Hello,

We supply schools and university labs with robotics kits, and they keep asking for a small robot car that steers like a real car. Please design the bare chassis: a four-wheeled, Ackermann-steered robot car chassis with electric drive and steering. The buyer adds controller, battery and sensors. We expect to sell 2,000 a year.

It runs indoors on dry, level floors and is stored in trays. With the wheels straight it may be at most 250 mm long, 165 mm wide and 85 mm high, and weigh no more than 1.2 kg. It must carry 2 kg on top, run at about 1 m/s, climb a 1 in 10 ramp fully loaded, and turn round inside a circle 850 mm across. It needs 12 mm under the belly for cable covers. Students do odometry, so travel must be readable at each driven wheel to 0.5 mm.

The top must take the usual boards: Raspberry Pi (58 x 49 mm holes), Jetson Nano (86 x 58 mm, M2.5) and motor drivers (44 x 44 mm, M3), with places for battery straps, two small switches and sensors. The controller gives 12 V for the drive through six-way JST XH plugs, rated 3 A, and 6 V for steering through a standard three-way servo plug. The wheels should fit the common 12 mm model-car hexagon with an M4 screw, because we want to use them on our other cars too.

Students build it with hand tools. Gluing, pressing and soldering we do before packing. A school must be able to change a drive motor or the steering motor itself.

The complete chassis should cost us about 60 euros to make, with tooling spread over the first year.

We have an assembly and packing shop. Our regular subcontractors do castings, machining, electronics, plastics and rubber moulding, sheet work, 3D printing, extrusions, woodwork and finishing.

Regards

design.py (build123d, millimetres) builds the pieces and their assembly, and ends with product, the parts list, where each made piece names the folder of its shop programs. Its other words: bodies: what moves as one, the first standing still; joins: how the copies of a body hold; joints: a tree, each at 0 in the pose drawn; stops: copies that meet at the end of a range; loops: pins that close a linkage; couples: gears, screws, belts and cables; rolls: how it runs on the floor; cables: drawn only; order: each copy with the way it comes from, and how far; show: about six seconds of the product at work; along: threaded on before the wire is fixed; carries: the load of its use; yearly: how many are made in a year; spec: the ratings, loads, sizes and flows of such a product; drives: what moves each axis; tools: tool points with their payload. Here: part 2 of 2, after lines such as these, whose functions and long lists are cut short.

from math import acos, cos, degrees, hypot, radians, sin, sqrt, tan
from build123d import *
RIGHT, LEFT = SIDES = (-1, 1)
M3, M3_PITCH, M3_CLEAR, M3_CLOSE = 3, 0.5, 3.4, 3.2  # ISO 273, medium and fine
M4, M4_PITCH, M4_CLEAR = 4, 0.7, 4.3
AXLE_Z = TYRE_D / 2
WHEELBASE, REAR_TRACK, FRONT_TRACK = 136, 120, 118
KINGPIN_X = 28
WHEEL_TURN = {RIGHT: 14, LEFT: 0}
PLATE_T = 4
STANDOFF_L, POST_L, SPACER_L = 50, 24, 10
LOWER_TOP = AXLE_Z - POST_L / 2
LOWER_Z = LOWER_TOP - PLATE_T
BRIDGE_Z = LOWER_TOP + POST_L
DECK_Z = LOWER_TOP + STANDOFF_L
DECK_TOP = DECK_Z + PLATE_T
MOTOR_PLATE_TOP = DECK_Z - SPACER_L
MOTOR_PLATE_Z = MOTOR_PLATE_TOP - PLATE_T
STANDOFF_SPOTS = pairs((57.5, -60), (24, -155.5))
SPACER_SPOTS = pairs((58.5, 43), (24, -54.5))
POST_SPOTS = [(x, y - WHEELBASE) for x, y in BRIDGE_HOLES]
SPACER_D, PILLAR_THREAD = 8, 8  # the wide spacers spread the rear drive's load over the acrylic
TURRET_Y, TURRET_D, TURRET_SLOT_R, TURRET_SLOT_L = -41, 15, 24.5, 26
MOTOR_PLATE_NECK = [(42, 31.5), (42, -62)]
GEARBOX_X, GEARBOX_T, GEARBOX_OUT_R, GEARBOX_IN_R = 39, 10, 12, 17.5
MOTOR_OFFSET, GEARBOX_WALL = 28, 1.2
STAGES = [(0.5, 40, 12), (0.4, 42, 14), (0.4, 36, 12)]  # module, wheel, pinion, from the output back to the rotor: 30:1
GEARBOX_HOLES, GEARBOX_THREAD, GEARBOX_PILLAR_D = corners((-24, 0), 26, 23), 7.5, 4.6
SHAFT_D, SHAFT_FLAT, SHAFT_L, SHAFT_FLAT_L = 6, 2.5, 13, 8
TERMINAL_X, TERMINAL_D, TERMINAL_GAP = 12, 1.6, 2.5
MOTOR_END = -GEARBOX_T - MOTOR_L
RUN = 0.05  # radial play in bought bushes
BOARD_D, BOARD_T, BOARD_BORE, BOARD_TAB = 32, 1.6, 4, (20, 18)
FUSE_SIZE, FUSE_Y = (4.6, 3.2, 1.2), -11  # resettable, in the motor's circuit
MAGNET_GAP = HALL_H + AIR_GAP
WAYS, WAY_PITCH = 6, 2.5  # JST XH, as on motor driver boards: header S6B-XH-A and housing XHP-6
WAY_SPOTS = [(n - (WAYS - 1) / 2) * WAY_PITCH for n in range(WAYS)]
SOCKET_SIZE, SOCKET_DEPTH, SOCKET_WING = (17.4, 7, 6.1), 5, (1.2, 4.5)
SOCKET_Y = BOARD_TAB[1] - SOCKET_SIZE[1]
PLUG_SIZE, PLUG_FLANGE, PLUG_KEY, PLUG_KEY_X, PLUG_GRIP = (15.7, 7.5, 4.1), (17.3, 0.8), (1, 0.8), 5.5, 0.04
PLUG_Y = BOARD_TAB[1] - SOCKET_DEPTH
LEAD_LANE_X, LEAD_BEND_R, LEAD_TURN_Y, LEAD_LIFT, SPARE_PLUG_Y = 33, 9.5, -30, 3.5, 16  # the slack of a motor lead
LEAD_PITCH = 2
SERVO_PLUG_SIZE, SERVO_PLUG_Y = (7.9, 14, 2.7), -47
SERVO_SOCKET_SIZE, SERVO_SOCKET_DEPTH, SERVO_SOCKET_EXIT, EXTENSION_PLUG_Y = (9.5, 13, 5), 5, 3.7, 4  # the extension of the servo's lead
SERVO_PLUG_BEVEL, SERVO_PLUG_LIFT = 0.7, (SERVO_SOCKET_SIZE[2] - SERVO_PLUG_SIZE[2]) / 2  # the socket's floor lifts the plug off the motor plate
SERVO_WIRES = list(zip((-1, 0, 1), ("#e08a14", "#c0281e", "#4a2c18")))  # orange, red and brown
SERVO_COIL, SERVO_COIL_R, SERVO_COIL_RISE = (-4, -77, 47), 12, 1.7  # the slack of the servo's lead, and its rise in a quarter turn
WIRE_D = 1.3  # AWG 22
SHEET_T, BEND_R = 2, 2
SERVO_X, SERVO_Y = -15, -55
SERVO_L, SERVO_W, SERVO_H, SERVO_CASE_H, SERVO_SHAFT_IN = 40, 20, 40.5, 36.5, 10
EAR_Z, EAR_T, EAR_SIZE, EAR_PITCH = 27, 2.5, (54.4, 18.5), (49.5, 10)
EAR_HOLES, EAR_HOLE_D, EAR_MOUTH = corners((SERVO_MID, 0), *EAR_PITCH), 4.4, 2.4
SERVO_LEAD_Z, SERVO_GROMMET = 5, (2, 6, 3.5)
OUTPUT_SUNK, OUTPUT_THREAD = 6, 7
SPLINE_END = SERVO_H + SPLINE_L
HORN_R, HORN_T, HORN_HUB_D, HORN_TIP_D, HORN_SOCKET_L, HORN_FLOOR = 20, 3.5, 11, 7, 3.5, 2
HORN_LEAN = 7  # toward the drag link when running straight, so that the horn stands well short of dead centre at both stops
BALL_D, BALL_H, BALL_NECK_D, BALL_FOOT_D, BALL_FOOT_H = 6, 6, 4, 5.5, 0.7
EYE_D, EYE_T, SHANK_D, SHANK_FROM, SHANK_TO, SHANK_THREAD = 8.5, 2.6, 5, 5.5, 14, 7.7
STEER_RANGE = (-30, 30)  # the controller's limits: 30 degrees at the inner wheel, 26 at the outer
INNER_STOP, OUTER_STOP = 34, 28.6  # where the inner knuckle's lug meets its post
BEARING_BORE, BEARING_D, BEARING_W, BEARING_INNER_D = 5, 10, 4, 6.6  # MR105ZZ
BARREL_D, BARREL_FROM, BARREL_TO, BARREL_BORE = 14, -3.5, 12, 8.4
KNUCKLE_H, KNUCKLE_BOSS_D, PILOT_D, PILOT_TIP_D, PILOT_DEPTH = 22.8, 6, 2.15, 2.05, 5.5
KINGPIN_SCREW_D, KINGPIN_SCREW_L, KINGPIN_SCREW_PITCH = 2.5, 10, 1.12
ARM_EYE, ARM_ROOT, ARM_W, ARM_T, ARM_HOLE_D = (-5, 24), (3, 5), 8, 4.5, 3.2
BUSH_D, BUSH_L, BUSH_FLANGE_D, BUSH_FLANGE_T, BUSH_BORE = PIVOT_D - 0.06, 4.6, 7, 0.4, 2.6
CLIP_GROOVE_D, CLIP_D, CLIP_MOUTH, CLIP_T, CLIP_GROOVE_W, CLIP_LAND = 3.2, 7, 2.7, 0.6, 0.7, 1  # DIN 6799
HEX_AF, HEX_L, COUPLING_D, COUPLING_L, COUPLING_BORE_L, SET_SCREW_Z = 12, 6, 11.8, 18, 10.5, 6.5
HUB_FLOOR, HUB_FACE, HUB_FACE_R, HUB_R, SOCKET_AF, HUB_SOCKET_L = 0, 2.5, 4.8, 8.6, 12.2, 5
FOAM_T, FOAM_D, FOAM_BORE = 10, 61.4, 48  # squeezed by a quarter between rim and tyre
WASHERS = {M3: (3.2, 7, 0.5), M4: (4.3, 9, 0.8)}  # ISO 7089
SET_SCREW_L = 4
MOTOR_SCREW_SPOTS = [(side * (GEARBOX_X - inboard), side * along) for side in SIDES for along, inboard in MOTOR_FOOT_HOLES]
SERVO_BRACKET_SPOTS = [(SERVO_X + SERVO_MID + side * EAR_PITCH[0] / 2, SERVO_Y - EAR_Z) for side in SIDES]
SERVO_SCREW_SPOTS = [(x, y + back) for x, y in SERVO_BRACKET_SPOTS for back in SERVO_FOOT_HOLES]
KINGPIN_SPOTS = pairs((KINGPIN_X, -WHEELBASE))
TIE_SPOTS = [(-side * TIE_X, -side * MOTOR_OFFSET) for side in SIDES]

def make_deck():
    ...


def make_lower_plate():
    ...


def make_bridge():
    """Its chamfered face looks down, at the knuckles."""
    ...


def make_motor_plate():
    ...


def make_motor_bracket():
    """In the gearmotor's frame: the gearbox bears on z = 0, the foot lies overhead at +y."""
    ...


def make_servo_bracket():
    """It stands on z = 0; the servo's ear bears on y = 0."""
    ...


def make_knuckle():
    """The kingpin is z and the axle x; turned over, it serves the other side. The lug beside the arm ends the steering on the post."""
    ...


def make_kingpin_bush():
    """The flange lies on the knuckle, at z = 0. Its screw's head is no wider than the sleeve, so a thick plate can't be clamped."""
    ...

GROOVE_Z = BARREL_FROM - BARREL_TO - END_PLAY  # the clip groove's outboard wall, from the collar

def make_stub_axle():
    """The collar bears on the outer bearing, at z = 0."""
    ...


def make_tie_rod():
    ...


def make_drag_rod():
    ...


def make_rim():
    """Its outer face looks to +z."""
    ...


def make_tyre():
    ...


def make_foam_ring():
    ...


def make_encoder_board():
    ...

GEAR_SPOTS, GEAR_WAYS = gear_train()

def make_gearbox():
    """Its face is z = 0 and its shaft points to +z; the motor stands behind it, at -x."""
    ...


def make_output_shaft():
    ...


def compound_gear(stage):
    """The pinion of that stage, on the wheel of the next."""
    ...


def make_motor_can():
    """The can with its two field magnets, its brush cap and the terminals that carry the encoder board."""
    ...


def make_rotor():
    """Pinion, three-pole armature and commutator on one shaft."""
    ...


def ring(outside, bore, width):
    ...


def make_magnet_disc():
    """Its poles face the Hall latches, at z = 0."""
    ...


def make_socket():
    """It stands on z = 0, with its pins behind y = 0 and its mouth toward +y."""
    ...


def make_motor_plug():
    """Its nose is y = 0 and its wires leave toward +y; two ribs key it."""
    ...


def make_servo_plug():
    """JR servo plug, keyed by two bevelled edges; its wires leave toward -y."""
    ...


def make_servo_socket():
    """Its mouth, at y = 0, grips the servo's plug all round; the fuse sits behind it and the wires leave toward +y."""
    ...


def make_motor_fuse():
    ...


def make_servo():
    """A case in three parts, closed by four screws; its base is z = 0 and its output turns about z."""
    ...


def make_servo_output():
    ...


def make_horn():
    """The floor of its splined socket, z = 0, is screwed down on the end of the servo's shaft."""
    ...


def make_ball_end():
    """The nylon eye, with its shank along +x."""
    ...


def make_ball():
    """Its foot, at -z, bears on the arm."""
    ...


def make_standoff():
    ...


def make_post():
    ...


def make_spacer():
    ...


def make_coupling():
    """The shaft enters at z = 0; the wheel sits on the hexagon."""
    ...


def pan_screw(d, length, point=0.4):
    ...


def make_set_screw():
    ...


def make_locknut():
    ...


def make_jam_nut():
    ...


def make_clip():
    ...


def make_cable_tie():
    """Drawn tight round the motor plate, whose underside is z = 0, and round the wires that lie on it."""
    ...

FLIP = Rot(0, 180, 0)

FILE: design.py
def facing(side, x, y):
    """A frame at axle height whose z points out to that side, with y up."""
    return Plane((side * x, y, AXLE_Z), x_dir=(0, side, 0), z_dir=(side, 0, 0)).location


def on_top(spots, z):
    return [Pos(x, y, z) for x, y in spots]


def from_below(spots, z):
    return [Pos(x, y, z) * FLIP for x, y in spots]


def eye_at(ball, other, normal):
    """A ball end at ball, pointing at the other one, with its eye as nearly square to normal as the rod allows."""
    along, normal = (other - ball).normalized(), Vector(normal)
    return Plane(ball, x_dir=along, z_dir=normal - along * normal.dot(along)).location


def rod_between(a, b):
    return Plane((a + b) / 2, z_dir=b - a).location


def wheel_at(side, track, y):
    return facing(side, track / 2, y) * Rot(0, 0, WHEEL_TURN[side])


def gears_at(side):
    """Output shaft, second gear, first gear and rotor of one drive, each turned into mesh with the one before."""
    turns = [WHEEL_TURN[side]]
    for (_, wheel, pinion), way in zip(STAGES, GEAR_WAYS):
        turns.append(way + 180 - 180 / pinion - (turns[-1] - way) * wheel / pinion)
    return [facing(side, GEARBOX_X, 0) * Pos(spot) * Rot(0, 0, turn) for spot, turn in zip(GEAR_SPOTS, turns)]


WHEELS = [wheel_at(side, REAR_TRACK, 0) for side in SIDES] + [wheel_at(side, FRONT_TRACK, -WHEELBASE) for side in SIDES]
COUPLINGS = [wheel * Pos(0, 0, HUB_FLOOR - COUPLING_L) for wheel in WHEELS]
DRIVES = [facing(side, GEARBOX_X, 0) for side in SIDES]
GEARS = [gears_at(side) for side in SIDES]
BOARDS = [drive * Pos(-MOTOR_OFFSET, 0, MOTOR_END - TERMINAL_GAP) * FLIP for drive in DRIVES]
PLUGS = [board * Pos(0, PLUG_Y, BOARD_T + SOCKET_SIZE[2] / 2) for board in BOARDS]
LEADS = [Pos(0, 0, MOTOR_PLATE_TOP), Pos(0, 0, MOTOR_PLATE_TOP) * Rot(0, 0, 180)]
SPARE_PLUGS = [lead * Pos(LEAD_LANE_X - 2 * LEAD_BEND_R, SPARE_PLUG_Y, PLUG_SIZE[2] / 2) * Rot(0, 0, 180) for lead in LEADS]
KNUCKLES = [Pos(-KINGPIN_X, -WHEELBASE, AXLE_Z) * FLIP, Pos(KINGPIN_X, -WHEELBASE, AXLE_Z)]
PIVOTS = [Pos(x, y, AXLE_Z) * turn * Pos(0, 0, KNUCKLE_H / 2) for x, y in KINGPIN_SPOTS for turn in (FLIP, Location())]
HUBS = [facing(side, KINGPIN_X, -WHEELBASE) * Rot(0, 0, WHEEL_TURN[side]) for side in SIDES]
BEARINGS = [hub * Pos(0, 0, z) for hub in HUBS for z in (BARREL_FROM, BARREL_TO - BEARING_W)]
SERVO = Plane((SERVO_X, SERVO_Y, AXLE_Z), x_dir=(1, 0, 0), z_dir=(0, -1, 0)).location
EARS = [SERVO * place for place in on_top(EAR_HOLES, EAR_Z + EAR_T)]
OUTPUT = SERVO * Rot(0, 0, 90 - HORN_LEAN)
HORN = OUTPUT * Pos(0, 0, SPLINE_END)
HORN_BALL = HORN * Pos(HORN_R, 0, HORN_FLOOR + BALL_H / 2)
BALL_RISE = (ARM_T + BALL_H) / 2
TIE_BALLS = [Vector(side * (KINGPIN_X + ARM_EYE[0]), ARM_EYE[1] - WHEELBASE, AXLE_Z - BALL_RISE) for side in SIDES]
DRAG_BALLS = [HORN_BALL.position, TIE_BALLS[1] + Vector(0, 0, 2 * BALL_RISE)]
BALL_ENDS = [eye_at(*TIE_BALLS, (0, 0, 1)), eye_at(*TIE_BALLS[::-1], (0, 0, 1)), eye_at(*DRAG_BALLS, (0, 1, 0)), eye_at(*DRAG_BALLS[::-1], (0, 0, 1))]

if __name__ == "__main__":
    standoff, post, spacer, bush = make_standoff(), make_post(), make_spacer(), make_kingpin_bush()
    motor_bracket, servo_bracket, knuckle, stub_axle = make_motor_bracket(), make_servo_bracket(), make_knuckle(), make_stub_axle()
    coupling, rim, tyre, foam_ring, board = make_coupling(), make_rim(), make_tyre(), make_foam_ring(), make_encoder_board()
    gearbox, shaft, second_gear, first_gear = make_gearbox(), make_output_shaft(), compound_gear(0), compound_gear(1)
    can, rotor, socket, plug = make_motor_can(), make_rotor(), make_socket(), make_motor_plug()
    ball, ball_end, set_screw, locknut, clip = make_ball(), make_ball_end(), make_set_screw(), make_locknut(), make_clip()
    magnet, jam_nut, cable_tie = make_magnet_disc(), make_jam_nut(), make_cable_tie()
    fuse, servo_plug = make_motor_fuse(), make_servo_plug()
    inner_ring, outer_ring = ring(BEARING_INNER_D, BEARING_BORE, BEARING_W), ring(BEARING_D, BEARING_INNER_D + 2 * RUN, BEARING_W)
    washer = {d: ring(outside, bore, thickness) for d, (bore, outside, thickness) in WASHERS.items()}
    m3 = {length: pan_screw(M3, length) for length in (8, 10, 12, 16, 22)}
    wheel_screw, kingpin_screw = pan_screw(M4, 10), pan_screw(KINGPIN_SCREW_D, KINGPIN_SCREW_L, point=0.2)

    assembly = Compound(children=[
        Pos(0, 0, DECK_Z) * make_deck(),  # Deck-1
        Pos(0, 0, LOWER_Z) * make_lower_plate(),  # Lower plate-1
        Pos(0, 0, MOTOR_PLATE_Z) * make_motor_plate(),  # Motor plate-1
        Pos(0, -WHEELBASE, BRIDGE_Z + PLATE_T) * FLIP * make_bridge(),  # Bridge-1
        *[place * standoff for place in on_top(STANDOFF_SPOTS, LOWER_TOP)],  # Standoff
        *[place * post for place in on_top(POST_SPOTS, LOWER_TOP)],  # Post
        *[place * spacer for place in on_top(SPACER_SPOTS, MOTOR_PLATE_TOP)],  # Spacer
        *[place * m3[10] for place in from_below(STANDOFF_SPOTS, LOWER_Z) + on_top(STANDOFF_SPOTS, DECK_TOP)],  # Standoff screw
        *[place * m3[10] for place in from_below(POST_SPOTS, LOWER_Z) + on_top(POST_SPOTS, BRIDGE_Z + PLATE_T)],  # Post screw
        *[place * m3[8] for place in from_below(SPACER_SPOTS, MOTOR_PLATE_Z) + on_top(SPACER_SPOTS, DECK_TOP)],  # Spacer screw
        *[drive * motor_bracket for drive in DRIVES],  # Motor bracket
        *[place * m3[12] for place in on_top(MOTOR_SCREW_SPOTS, MOTOR_PLATE_TOP)],  # Motor bracket screw
        *[place * locknut for place in from_below(MOTOR_SCREW_SPOTS, MOTOR_PLATE_Z - SHEET_T)],  # Motor bracket nut
        *[drive * gearbox for drive in DRIVES],  # Gearbox
        *[train[0] * shaft for train in GEARS],  # Output shaft
        *[train[1] * second_gear for train in GEARS],  # Second gear
        *[train[2] * first_gear for train in GEARS],  # First gear
        *[train[3] * rotor for train in GEARS],  # Rotor
        *[drive * Pos(-MOTOR_OFFSET, 0) * can for drive in DRIVES],  # Motor can
        *[drive * place * m3[8] for drive in DRIVES for place in on_top(GEARBOX_HOLES, SHEET_T)],  # Gearbox screw
        *[place * board for place in BOARDS],  # Encoder board
        *[place * Pos(0, FUSE_Y, BOARD_T) * fuse for place in BOARDS],  # Motor fuse
        *[place * Pos(0, 0, BOARD_T + MAGNET_GAP) * magnet for place in BOARDS],  # Magnet disc
        *[place * Pos(0, SOCKET_Y, BOARD_T) * socket for place in BOARDS],  # Motor socket
        *[place * plug for place in PLUGS + SPARE_PLUGS],  # Motor plug
        *[place * cable_tie for place in on_top(TIE_SPOTS, MOTOR_PLATE_Z)],  # Cable tie
        *[place * servo_bracket for place in on_top(SERVO_BRACKET_SPOTS, LOWER_TOP)],  # Servo bracket
        *[place * m3[12] for place in from_below(SERVO_SCREW_SPOTS, LOWER_Z)],  # Servo bracket screw
        *[place * locknut for place in on_top(SERVO_SCREW_SPOTS, LOWER_TOP + SHEET_T)],  # Servo bracket nut
        SERVO * make_servo(),  # Servo-1
        OUTPUT * make_servo_output(),  # Servo output-1
        *[ear * washer[M3] for ear in EARS],  # Servo washer
        *[ear * Pos(0, 0, -EAR_T - SHEET_T) * FLIP * m3[10] for ear in EARS],  # Servo screw
        *[ear * Pos(0, 0, WASHERS[M3][2]) * locknut for ear in EARS],  # Servo nut
        *[Pos(0, y, MOTOR_PLATE_TOP + lift) * servo_plug for y, lift in ((SERVO_PLUG_Y, SERVO_PLUG_LIFT), (EXTENSION_PLUG_Y, 0))],  # Servo plug
        Pos(0, SERVO_PLUG_Y - SERVO_SOCKET_DEPTH, MOTOR_PLATE_TOP) * make_servo_socket(),  # Servo socket-1
        HORN * make_horn(),  # Horn-1
        HORN * Pos(0, 0, HORN_FLOOR) * washer[M3],  # Horn washer-1
        HORN * Pos(0, 0, HORN_FLOOR + WASHERS[M3][2]) * m3[8],  # Horn screw-1
        *[place * knuckle for place in KNUCKLES],  # Knuckle
        *[place * bush for place in PIVOTS],  # Kingpin bush
        *[place * Pos(0, 0, BUSH_FLANGE_T + BUSH_L) * kingpin_screw for place in PIVOTS],  # Kingpin screw
        *[place * outer_ring for place in BEARINGS],  # Bearing outer ring
        *[place * inner_ring for place in BEARINGS],  # Bearing inner ring
        *[hub * Pos(0, 0, BARREL_TO) * stub_axle for hub in HUBS],  # Stub axle
        *[hub * Pos(0, 0, BARREL_TO + GROOVE_Z - CLIP_T) * clip for hub in HUBS],  # Axle clip
        *[place * ball for place in (Pos(TIE_BALLS[0]) * FLIP, Pos(TIE_BALLS[1]) * FLIP, HORN_BALL, Pos(DRAG_BALLS[1]))],  # Ball
        *[place * ball_end for place in BALL_ENDS],  # Ball end
        *[place * Location((SHANK_TO, 0, 0), (0, 90, 0)) * jam_nut for place in BALL_ENDS],  # Jam nut
        rod_between(*TIE_BALLS) * make_tie_rod(),  # Tie rod-1
        rod_between(*DRAG_BALLS) * make_drag_rod(),  # Drag rod-1
        HORN * Pos(HORN_R, 0, HORN_FLOOR - HORN_T) * FLIP * m3[16],  # Horn ball screw-1
        HORN_BALL * Pos(0, 0, BALL_H / 2) * locknut,  # Horn nut-1
        Pos(TIE_BALLS[0]) * FLIP * Pos(0, 0, BALL_H / 2) * m3[16],  # Right arm screw-1
        Pos(TIE_BALLS[1]) * FLIP * Pos(0, 0, BALL_H / 2) * m3[22],  # Left arm screw-1
        Pos(TIE_BALLS[0]) * Pos(0, 0, BALL_H / 2 + ARM_T) * locknut,  # Arm nut-1
        Pos(DRAG_BALLS[1]) * Pos(0, 0, BALL_H / 2) * locknut,  # Arm nut-2
        *[place * coupling for place in COUPLINGS],  # Coupling
        *[place * Location((-SHAFT_FLAT - SET_SCREW_L, 0, SET_SCREW_Z), (0, -90, 0)) * set_screw for place in COUPLINGS],  # Set screw
        *[wheel * rim for wheel in WHEELS],  # Rim
        *[wheel * tyre for wheel in WHEELS],  # Tyre
        *[wheel * Pos(0, 0, z) * foam_ring for wheel in WHEELS for z in (-FOAM_T, 0)],  # Foam ring
        *[wheel * Pos(0, 0, HUB_FACE) * washer[M4] for wheel in WHEELS],  # Wheel washer
        *[wheel * Pos(0, 0, HUB_FACE + WASHERS[M4][2]) * wheel_screw for wheel in WHEELS],  # Wheel screw
    ])


# ---------------------------------------------------------------- product

def copies(piece, *numbers):
    return [f"{piece}-{n}" for n in numbers]


def put(names, way=None, travel=20):
    return {"put": names} if way is None else {"put": names, "from": list(way), "travel": travel}


def made(folder, material, finish):
    return {"folder": folder, "material": material, "finish": finish}


def screw(name):
    return {"bought": name, "finish": "blackened steel"}


def locked_screw(name, finish="blackened steel"):
    return {"bought": name, "finish": finish}  # ordered with a dry nylon locking patch (DIN 267-28)


def m3_hole(start, end):
    return {"male": False, "d": M3, "pitch": M3_PITCH, "from": list(start), "to": list(end)}


def pillar_ends(length):
    return [m3_hole((0, 0, 0), (0, 0, PILLAR_THREAD)), m3_hole((0, 0, length), (0, 0, length - PILLAR_THREAD))]


UP, DOWN, AHEAD, ASTERN = (0, 0, 1), (0, 0, -1), (0, -1, 0), (0, 1, 0)
NUMBERED = ((1, "right"), (2, "left"))
WHEEL_NAMES = ["right rear wheel", "left rear wheel", "right front wheel", "left front wheel"]
GEARMOTOR = "DC gear motor 520, 12 V 4.3 W, 30:1, offset output, rear shaft"
TRAIN = ["Output shaft", "Second gear", "First gear", "Rotor"]
STEERING_SERVO = "standard metal-geared servo 6 V 1.27 N m, 25T spline"
BALL_LINK = "ball link M3 with 6 mm flanged ball"
BEARING = "ball bearing MR105ZZ 5x10x4"


def train_joints(name):
    return [f"{name} rear wheel"] + [f"{name} {piece.lower()}" for piece in TRAIN[1:]]


def wheel_copies(n):
    return [f"{piece}-{n}" for piece in ("Coupling", "Set screw", "Rim", "Tyre", "Wheel washer", "Wheel screw")] + copies("Foam ring", 2 * n - 1, 2 * n)


def hub_copies(n):
    return [f"Stub axle-{n}", f"Axle clip-{n}"] + copies("Bearing inner ring", 2 * n - 1, 2 * n)


def knuckle_copies(n):
    return [f"Knuckle-{n}", f"Arm nut-{n}"] + [name for piece in ("Bearing outer ring", "Kingpin bush", "Kingpin screw") for name in copies(piece, 2 * n - 1, 2 * n)]


def way_of(place, local):
    """A direction of that frame, in the car's."""
    return tuple((place * Pos(local)).position - place.position)


def coupling_steps(n):
    return [put([f"Coupling-{n}"], way_of(WHEELS[n - 1], UP)), put([f"Set screw-{n}"], way_of(WHEELS[n - 1], (-1, 0, 0)), 8)]


def knuckle_group(n):
    out, back = way_of(HUBS[n - 1], UP), way_of(HUBS[n - 1], DOWN)
    return {"group": f"knuckle {n}", "steps": [
        put([f"Knuckle-{n}"]),
        put([f"Bearing outer ring-{2 * n - 1}", f"Bearing inner ring-{2 * n - 1}"], back, 10),
        put([f"Bearing outer ring-{2 * n}", f"Bearing inner ring-{2 * n}"], out, 10),
        put([f"Stub axle-{n}"], out, 25),
        put([f"Axle clip-{n}"], way_of(HUBS[n - 1], (-1, 0, 0)), 12),
        *[put([f"{piece}-{k}"], way) for k, way in ((2 * n - 1, DOWN), (2 * n, UP)) for piece in ("Kingpin bush", "Kingpin screw")]]}


def link_group(name, rod, ends):
    return {"group": name, "steps": [put([rod]), *[put(names, way_of(BALL_ENDS[n - 1], (-1, 0, 0)), 12)
                                                   for n in ends for names in ([f"Jam nut-{n}"], [f"Ball end-{n}", f"Ball-{n}"])]]}


def drive_group(n):
    back = way_of(DRIVES[n - 1], DOWN)
    return [{"group": f"encoder {n}", "steps": [put([f"Encoder board-{n}"]), put([f"Motor fuse-{n}"], back, 8), put([f"Motor socket-{n}"], back, 8)]},
            {"group": f"drive {n}", "steps": [
                put([f"{piece}-{n}" for piece in ("Gearbox", "Motor can", *TRAIN)]),
                put([f"@encoder {n}"], back, 15),
                put([f"Magnet disc-{n}"], back, 10)]}]


def drive_steps(n):
    """A gearmotor rises from below and slides out through its bracket; it is changed the same way, with deck and brackets in place."""
    return [{"put": [f"@drive {n}"], "path": [list(way_of(DRIVES[n - 1], (0, 0, -SHAFT_L - 1))), [0, 0, -2 * GEARBOX_IN_R - 10]]},
            put(copies("Gearbox screw", *range(4 * n - 3, 4 * n + 1)), way_of(DRIVES[n - 1], UP)),
            *coupling_steps(n),
            put([f"Motor plug-{n}", f"Motor plug-{n + 2}"], UP, 25),
            {"put": [f"Cable tie-{n}"], "in_place": "tied"}]


def wheel_steps(n):
    """The foam goes into the tyre first; both go onto the rim from behind, over a fitting cone, and the beads are then glued."""
    out, back = way_of(WHEELS[n - 1], UP), way_of(WHEELS[n - 1], DOWN)
    return [{"group": f"tyre {n}", "steps": [put([f"Tyre-{n}"]), put([f"Foam ring-{2 * n - 1}"], back, 20), put([f"Foam ring-{2 * n}"], out, 20)]},
            {"group": f"wheel {n}", "steps": [put([f"Rim-{n}"]), put([f"@tyre {n}"], back, 30)]},
            put([f"@wheel {n}"], out, 35), put([f"Wheel washer-{n}"], out), put([f"Wheel screw-{n}"], out, 25)]


def motor_lead(n):
    """Six wires, about 160 long: up through the motor plate, under the tie, and in a loop of slack to the plug for the controller."""
    foot = (LEADS[n].inverse() * PLUGS[n] * Pos(0, PLUG_SIZE[1])).position
    lying, bend, turn_x = WIRE_D / 2, 3.2 * WIRE_D, LEAD_LANE_X - LEAD_BEND_R
    wires = []
    for pin in WAY_SPOTS:
        lane = pin * LEAD_PITCH / WAY_PITCH
        y, r = MOTOR_OFFSET + lane, LEAD_BEND_R + lane
        way = [((foot.X, MOTOR_OFFSET + pin, foot.Z), UP), ((foot.X, MOTOR_OFFSET + pin, lying - bend), UP), ((foot.X + bend, y, lying), (1, 0, 0)),
               ((turn_x, y, lying), (1, 0, 0)), ((turn_x + r, y - r, LEAD_LIFT), AHEAD), ((turn_x + r, LEAD_TURN_Y, LEAD_LIFT), AHEAD),
               ((turn_x, LEAD_TURN_Y - r, LEAD_LIFT), (-1, 0, 0)), ((turn_x - r, LEAD_TURN_Y, LEAD_LIFT), ASTERN),
               ((turn_x - r, 0, LEAD_LIFT), ASTERN), ((turn_x - LEAD_BEND_R - pin, SPARE_PLUG_Y - PLUG_SIZE[1], PLUG_SIZE[2] / 2), ASTERN)]
        wires.append({"d": WIRE_D, "finish": "black plastic",
                      "through": [["frame", tuple((LEADS[n] * Pos(spot)).position), way_of(LEADS[n], heading)] for spot, heading in way]})
    return wires


def servo_lead():
    """Three wires, 200 long, that loop out at the right, coil above the servo and end on the motor plate."""
    exit_x, exit_y, plate_front = SERVO_X - SERVO_SHAFT_IN - SERVO_GROMMET[0] / 2, SERVO_Y - SERVO_LEAD_Z, MOTOR_PLATE_NECK[1][1]
    plug_z = MOTOR_PLATE_TOP + SERVO_PLUG_LIFT + SERVO_PLUG_SIZE[2] / 2
    quarters = [Pos(SERVO_COIL) * Rot(0, 0, 90 * q) * Pos(-SERVO_COIL_R, 0, q * SERVO_COIL_RISE) for q in range(7)]
    way = [((exit_x, exit_y, AXLE_Z), (-1, 0, 0)), ((exit_x - 5, exit_y + 5.5, AXLE_Z + 1), (0, 1, 0.25)), ((exit_x + 1, exit_y + 12, AXLE_Z + 5), (1, 0, 0.6)),
           ((SERVO_COIL[0] - SERVO_COIL_R, exit_y + 2, SERVO_COIL[2]), (0, -1, 0.2)), *[(tuple(place.position), way_of(place, AHEAD)) for place in quarters]]
    return [{"d": WIRE_D, "finish": f"{colour} plastic", "through": [
        *[["frame", (x, y, z + k * WIRE_D), heading] for (x, y, z), heading in way],
        ["frame", (-2.54 * k, plate_front - 2, plug_z), ASTERN],
        ["frame", (-2.54 * k, SERVO_PLUG_Y - SERVO_PLUG_SIZE[1], plug_z), ASTERN]]}
        for k, colour in SERVO_WIRES]


def servo_extension():
    """Three wires from the socket, over the left motor's lead, to the plug for the controller."""
    start, end = SERVO_PLUG_Y - SERVO_SOCKET_DEPTH + SERVO_SOCKET_SIZE[1], EXTENSION_PLUG_Y - SERVO_PLUG_SIZE[1]
    way = [(start, SERVO_SOCKET_EXIT), (end - 10, SERVO_SOCKET_EXIT), (end, SERVO_PLUG_SIZE[2] / 2)]
    return [{"d": WIRE_D, "finish": f"{colour} plastic", "through": [["frame", (-2.54 * k, y, MOTOR_PLATE_TOP + z), ASTERN] for y, z in way]}
            for k, colour in SERVO_WIRES]


product = {
    "name": "R3X Ackermann robot car chassis",
    "yearly": 2000,
    "pieces": {
        "Deck": made("deck", "acrylic", "#2c2d2f plastic"),
        "Lower plate": made("lower_plate", "acrylic", "#2c2d2f plastic"),
        "Motor plate": made("motor_plate", "acrylic", "#2c2d2f plastic"),
        "Bridge": made("bridge", "acrylic", "#2c2d2f plastic"),
        "Motor bracket": made("motor_bracket", "mild steel S235", "black paint"),
        "Servo bracket": made("servo_bracket", "mild steel S235", "black paint"),
        "Knuckle": made("knuckle", "PA6-GF30", "black plastic"),
        "Kingpin bush": made("kingpin_bush", "brass C360", "brass"),
        "Stub axle": made("stub_axle", "free-cutting steel 11SMnPb30", "zinc steel"),
        "Tie rod": made("tie_rod", "stainless steel 304", "stainless steel"),
        "Drag rod": made("drag_rod", "stainless steel 304", "stainless steel"),
        "Rim": made("rim", "ABS", "black plastic"),
        "Tyre": made("tyre", "rubber NR", "black rubber"),
        "Foam ring": made("foam_ring", "foam", "dark grey foam"),
        "Encoder board": made("encoder_board", "FR4", "#1c6b34 plastic"),
        "Standoff": {"bought": "round standoff M3 x 50, 6 across, female both ends", "material": "aluminium 6061-T6", "finish": "polished aluminium", "grams": 3.5,
                     "threads": pillar_ends(STANDOFF_L)},
        "Post": {"bought": "hexagon standoff M3 x 24, 5 AF, female both ends", "material": "brass C360", "finish": "brass", "grams": 3.4, "threads": pillar_ends(POST_L)},
        "Spacer": {"bought": "round standoff M3 x 10, 8 across, tapped through", "material": "aluminium 6061-T6", "finish": "black paint", "grams": 1.2,
                   "threads": [m3_hole((0, 0, 0), (0, 0, SPACER_L))]},
        "Horn": {"bought": "servo horn 25T, single arm with M3 hole at 20", "material": "aluminium 6061-T6", "finish": "black paint", "grams": 2.5,
                 "threads": [m3_hole((HORN_R, 0, HORN_FLOOR - HORN_T), (HORN_R, 0, HORN_FLOOR))]},
        "Coupling": {"bought": "model wheel coupling, 6 mm bore to 12 mm hexagon, 18 long", "material": "brass C360", "finish": "brass", "grams": 14,
                     "threads": [m3_hole((-COUPLING_D / 2, 0, SET_SCREW_Z), (-SHAFT_D / 2, 0, SET_SCREW_Z)),
                                 {"male": False, "d": M4, "pitch": M4_PITCH, "from": [0, 0, COUPLING_L], "to": [0, 0, COUPLING_BORE_L]}]},
        "Gearbox": {"bought": GEARMOTOR, "material": "zinc", "finish": "dark grey paint", "grams": 38,
                    "threads": [m3_hole((x, y, 0), (x, y, -GEARBOX_THREAD)) for x, y in GEARBOX_HOLES]},
        "Output shaft": {"bought": GEARMOTOR, "material": "steel", "finish": "steel", "grams": 11},
        "Second gear": {"bought": GEARMOTOR, "material": "steel", "finish": "steel", "grams": 4},
        "First gear": {"bought": GEARMOTOR, "material": "brass", "finish": "brass", "grams": 3},
        "Motor can": {"bought": GEARMOTOR, "material": "steel", "finish": "zinc steel", "grams": 50},
        "Rotor": {"bought": GEARMOTOR, "material": "steel", "finish": "copper", "grams": 28},
        "Magnet disc": {"bought": "plastic-bonded ferrite encoder magnet disc 14x3 with hub, 26 poles (13 ppr)", "material": "ferrite", "finish": "black plastic", "grams": 2},
        "Motor socket": {"bought": "JST XH socket S6B-XH-A, 6 ways at 2.5, 3 A", "material": "PA6", "finish": "white plastic", "grams": 0.6},
        "Motor plug": {"bought": "JST XH plug XHP-6, 6 ways at 2.5, 3 A", "material": "PA6", "finish": "white plastic", "grams": 0.6},
        "Cable tie": {"bought": "cable tie 2.5 x 100", "material": "PA6", "finish": "black plastic", "grams": 0.2},
        "Servo": {"bought": STEERING_SERVO, "material": "PA6", "finish": "black plastic", "grams": 58.7},
        "Servo output": {"bought": STEERING_SERVO, "material": "steel", "finish": "steel", "grams": 2.3,
                         "threads": [m3_hole((0, 0, SPLINE_END), (0, 0, SPLINE_END - OUTPUT_THREAD))]},
        "Servo plug": {"bought": "JR servo plug, 3 ways at 2.54", "material": "PA6", "finish": "black plastic", "grams": 0.5},
        "Servo socket": {"bought": "JR servo socket, 3 ways at 2.54, with resettable fuse in the red way, holds 1.1 A, trips at 2.2 A", "material": "PA6",
                         "finish": "black plastic", "grams": 0.7},
        "Motor fuse": {"bought": "resettable fuse 1812, 24 V, holds 0.75 A, trips at 1.5 A", "material": "FR4", "finish": "black plastic", "grams": 0.05},
        "Ball end": {"bought": BALL_LINK, "material": "PA6", "finish": "black plastic", "grams": 0.3,
                     "threads": [m3_hole((SHANK_TO, 0, 0), (SHANK_TO - SHANK_THREAD, 0, 0))]},
        "Ball": {"bought": BALL_LINK, "material": "steel", "finish": "blackened steel", "grams": 0.6},
        "Bearing outer ring": {"bought": BEARING, "material": "bearing steel 100Cr6", "finish": "steel", "grams": 0.9},
        "Bearing inner ring": {"bought": BEARING, "material": "bearing steel 100Cr6", "finish": "steel", "grams": 0.4},
        "Axle clip": {"bought": "DIN6799 3.2"},
        # The pillars' screws clamp acrylic: they run free, with no locking patch, and are tightened to 0.15 N m.
        "Standoff screw": screw("ISO7045 M3x10"),
        "Post screw": screw("ISO7045 M3x10"),
        "Spacer screw": screw("ISO7045 M3x8"),
        "Gearbox screw": locked_screw("ISO7045 M3x8"),
        "Horn screw": locked_screw("ISO7045 M3x8"),
        "Set screw": locked_screw("ISO4026 M3x4"),
        "Wheel screw": locked_screw("ISO7045 M4x10", "chrome"),
        "Motor bracket screw": screw("ISO7045 M3x12"),
        "Servo bracket screw": screw("ISO7045 M3x12"),
        "Servo screw": screw("ISO7045 M3x10"),
        "Right arm screw": screw("ISO7045 M3x16"),
        "Left arm screw": screw("ISO7045 M3x22"),
        "Horn ball screw": screw("ISO7045 M3x16"),
        "Kingpin screw": {"bought": "thread-forming screw for plastics WN 1412 K25x10", "material": "steel", "finish": "blackened steel", "grams": 0.4,
                          "threads": [{"male": True, "d": KINGPIN_SCREW_D, "pitch": -KINGPIN_SCREW_PITCH, "from": [0, 0, 0], "to": [0, 0, -KINGPIN_SCREW_L]}]},
        **{f"{place} nut": screw("ISO10511 M3") for place in ("Motor bracket", "Servo bracket", "Servo", "Arm", "Horn")},
        "Jam nut": {"bought": "ISO4035 M3"},
        "Servo washer": screw("ISO7089 M3"),
        "Horn washer": {"bought": "ISO7089 M3"},
        "Wheel washer": {"bought": "ISO7089 M4", "finish": "chrome"},
    },
    "bodies": {
        "frame": ["Deck-1"],
        "horn": ["Servo output-1", "Horn-1", "Horn washer-1", "Horn screw-1", "Ball-3", "Horn ball screw-1", "Horn nut-1"],
        "drag link": ["Drag rod-1", "Ball end-3", "Ball end-4", "Jam nut-3", "Jam nut-4"],
        "tie rod": ["Tie rod-1", "Ball end-1", "Ball end-2", "Jam nut-1", "Jam nut-2"],
        "right knuckle": knuckle_copies(1) + ["Ball-1", "Right arm screw-1"],
        "left knuckle": knuckle_copies(2) + ["Ball-2", "Ball-4", "Left arm screw-1"],
        "right rear wheel": wheel_copies(1) + ["Output shaft-1"],
        "left rear wheel": wheel_copies(2) + ["Output shaft-2"],
        "right front wheel": wheel_copies(3) + hub_copies(1),
        "left front wheel": wheel_copies(4) + hub_copies(2),
        **{f"{name} {piece.lower()}": [f"{piece}-{n}"] for n, name in NUMBERED for piece in TRAIN[1:3]},
        **{f"{name} rotor": [f"Rotor-{n}", f"Magnet disc-{n}"] for n, name in NUMBERED},
    },
    "joins": [
        *[[f"Tyre-{n}", f"Rim-{n}", "glue"] for n in (1, 2, 3, 4)],  # cyanoacrylate, run in between both beads and the rim's lips
        *[[f"Bearing outer ring-{n}", f"Knuckle-{(n + 1) // 2}", "press"] for n in (1, 2, 3, 4)],
        *[[f"Magnet disc-{n}", f"Rotor-{n}", "glue"] for n in (1, 2)],  # epoxy
        *[[f"Encoder board-{n}", f"Motor can-{n}", "solder"] for n in (1, 2)],
        *[[f"Motor socket-{n}", f"Encoder board-{n}", "solder"] for n in (1, 2)],
        *[[f"Motor fuse-{n}", f"Encoder board-{n}", "solder"] for n in (1, 2)],
        ["Servo plug-1", "Servo socket-1", "press"],
        *[[f"Motor plug-{n}", f"Motor socket-{n}", "press"] for n in (1, 2)],  # the contacts and the housing's detents grip
        *[[f"Cable tie-{n}", "Motor plate-1", "tie"] for n in (1, 2)],
        *[[name, "Motor plate-1", "rests"] for name in ("Motor plug-3", "Motor plug-4", "Servo plug-2", "Servo socket-1")],  # on their leads, until the controller takes them
    ],
    "joints": [
        {"name": "steer", "type": "hinge", "on": "frame", "moves": "horn", "at": tuple(HORN.position), "axis": AHEAD, "range": STEER_RANGE},
        {"name": "drag link", "type": "ball", "on": "horn", "moves": "drag link", "at": tuple(DRAG_BALLS[0]), "axis": AHEAD},
        *[{"name": f"{name} kingpin", "type": "hinge", "on": "frame", "moves": f"{name} knuckle", "at": (x, y, AXLE_Z), "axis": UP, "range": locks}
          for name, (x, y), locks in zip(("right", "left"), KINGPIN_SPOTS, ((-INNER_STOP, OUTER_STOP), (-OUTER_STOP, INNER_STOP)))],
        {"name": "tie rod", "type": "hinge", "on": "left knuckle", "moves": "tie rod", "at": tuple(TIE_BALLS[1]), "axis": UP},
        *[{"name": name, "type": "hinge", "on": carrier, "moves": name, "at": tuple(wheel.position), "axis": (1, 0, 0)}
          for name, carrier, wheel in zip(WHEEL_NAMES, ("frame", "frame", "right knuckle", "left knuckle"), WHEELS)],
        *[{"name": joint, "type": "hinge", "on": "frame", "moves": joint, "at": tuple(place.position), "axis": (1, 0, 0)}
          for n, name in NUMBERED for joint, place in zip(train_joints(name)[1:], GEARS[n - 1][1:])],
    ],
    "stops": [{"joint": f"{name} kingpin", "at": side * INNER_STOP, "between": [f"Knuckle-{n}", f"Post-{n}"]} for (n, name), side in zip(NUMBERED, SIDES)],
    "loops": [
        {"between": ["drag link", "left knuckle"], "type": "ball", "at": tuple(DRAG_BALLS[1]), "axis": UP},
        {"between": ["tie rod", "right knuckle"], "type": "ball", "at": tuple(TIE_BALLS[0]), "axis": UP},
    ],

    "couples": [{"follows": train_joints(name)[k + 1], "drive": train_joints(name)[k], "ratio": -wheel / pinion,
                 "between": [f"{TRAIN[k + 1]}-{n}", f"{TRAIN[k]}-{n}"]} for n, name in NUMBERED for k, (_, wheel, pinion) in enumerate(STAGES)],
    # The servo's travel is limited by the controller; its rated torque is taken as a third of its stall torque.
    "drives": [
        {"joint": "steer", "by": ["Servo-1", "Servo output-1"], "rated": 0.4, "peak": 1.27, "speed": 330},
        *[{"joint": WHEEL_NAMES[n - 1], "by": [f"Motor can-{n}", f"Rotor-{n}"], "rated": 0.1, "peak": 0.44, "speed": 1740} for n in (1, 2)],
    ],
    "rolls": {"along": AHEAD, "wheels": [[name, f"Tyre-{n + 1}"] for n, name in enumerate(WHEEL_NAMES)]},
    "tools": [{"on": "Deck-1", "at": (0, TURRET_Y, DECK_TOP), "payload_kg": 2}],
    "carries": [{"on": ["Deck-1"], "newtons": 20}],
    # The kit has no supply of its own: its three leads end in plugs for the buyer's controller, which holds the battery, switch, fuse and stop.
    # 12 V rail, 0.36 A rated and 3.2 A stalled for each motor: from an H-bridge, by ways 1 and 6 of the motor lead and the encoder board's fuse, to the motor's terminals.
    # With 0.3 ohm in the bridge and the lead, a stalled motor draws just under the plugs' 3 A.
    # 5 V rail, 10 mA for each encoder: ways 2 and 5 of the motor lead; channels A and B return to a quadrature input on ways 3 and 4.
    # 6 V rail, 3 A stalled: the red and brown wires of the servo lead and its extension, whose socket has a fuse in the red one;
    # the orange one carries the 50 Hz pulse to the servo's own driver.
    "cables": motor_lead(0) + motor_lead(1) + servo_lead() + servo_extension(),
    "order": [
        {"group": "servo", "steps": [
            put(["Servo-1", "Servo output-1"]), *[put([f"Servo bracket-{n}"], (side, 0, 0)) for n, side in enumerate(SIDES, 1)],
            put(copies("Servo screw", 1, 2, 3, 4), ASTERN, 40), put(copies("Servo washer", 1, 2, 3, 4), AHEAD), put(copies("Servo nut", 1, 2, 3, 4), AHEAD),
            put(["Horn-1"], AHEAD, 10), put(["Horn washer-1"], AHEAD), put(["Horn screw-1"], AHEAD), put(["Horn ball screw-1"], ASTERN)]},
        knuckle_group(1), knuckle_group(2), link_group("tie rod", "Tie rod-1", (1, 2)), link_group("drag link", "Drag rod-1", (3, 4)),
        # The front axle is built upside down on the bridge, a knuckle or link at a time; the arm screws hang by their heads and pilot the balls.
        # The lower plate closes it, and the servo slides in with the horn's screw as a stud for the drag link.
        {"group": "front module", "steps": [
            put(["Bridge-1"]), put(copies("Post", 1, 2, 3), DOWN), put(copies("Post screw", 4, 5, 6), UP),
            put(["@knuckle 1"], DOWN, 35), put(["@knuckle 2"], DOWN, 35),
            put(["@tie rod"], DOWN), put(["Right arm screw-1", "Left arm screw-1"], DOWN, 30), put(["Arm nut-1"], UP),
            put(["@drag link"], UP, 25), put(["Arm nut-2"], UP),
            put(["Lower plate-1"], DOWN), put(copies("Post screw", 1, 2, 3), DOWN),
            put(["@servo"], ASTERN, 70), put(copies("Servo bracket screw", 1, 2, 3, 4), DOWN), put(copies("Servo bracket nut", 1, 2, 3, 4), UP, 25),
            put(["Horn nut-1"], AHEAD, 8), *coupling_steps(3), *coupling_steps(4),
            put(copies("Standoff", 1, 2, 3, 4), UP, 40), put(copies("Standoff screw", 1, 2, 3, 4), DOWN)]},
        *drive_group(1), *drive_group(2),
        {"group": "rear module", "steps": [
            put(["Motor plate-1"]), put(copies("Spacer", 1, 2, 3, 4), UP), put(copies("Spacer screw", 1, 2, 3, 4), DOWN),
            *[{"put": [f"Motor bracket-{n}"], "path": [[side, 0, 0], [0, 0, -20]]} for n, side in enumerate(SIDES, 1)],
            put(copies("Motor bracket screw", *range(1, 9)), UP), put(copies("Motor bracket nut", *range(1, 9)), DOWN, 45),
            *drive_steps(1), *drive_steps(2), put(["Servo socket-1", "Servo plug-2"], UP, 25)]},
        # The deck goes on from above and comes off by eight screws, for a controller's pillars; in place, a spanner reaches their nuts over the leads.
        put(["@rear module"]), put(["Deck-1"], UP), put(copies("Spacer screw", 5, 6, 7, 8), UP),
        put(["@front module"], DOWN, 70), put(copies("Standoff screw", 5, 6, 7, 8), UP),
        {"put": ["Servo plug-1"], "path": [[0, -30, 0], [-90, 0, 0]]},
        *[step for n in (1, 2, 3, 4) for step in wheel_steps(n)],
    ],
    "show": [
        {"move": {"roll": 200}, "seconds": 1.5},
        {"move": {"steer": STEER_RANGE[1]}, "seconds": 0.8},
        {"move": {"steer": STEER_RANGE[0]}, "seconds": 1.4},
        {"move": {"steer": 0}, "seconds": 0.8},
        {"move": {"roll": 0}, "seconds": 1.5},
    ],
    "spec": {
        "size": [226.5, 146, 77],
        "grams": 1000,
        "volts": 12,
        "watts": 15,
        "work": [{"drive": "steer", "by": "motor", "out": "left kingpin", "travel": 55, "newtons": 200, "rated": 400}],
        "loads": [{"joint": name, "newton_metres": 0.44} for name in WHEEL_NAMES[:2]],
    },
}
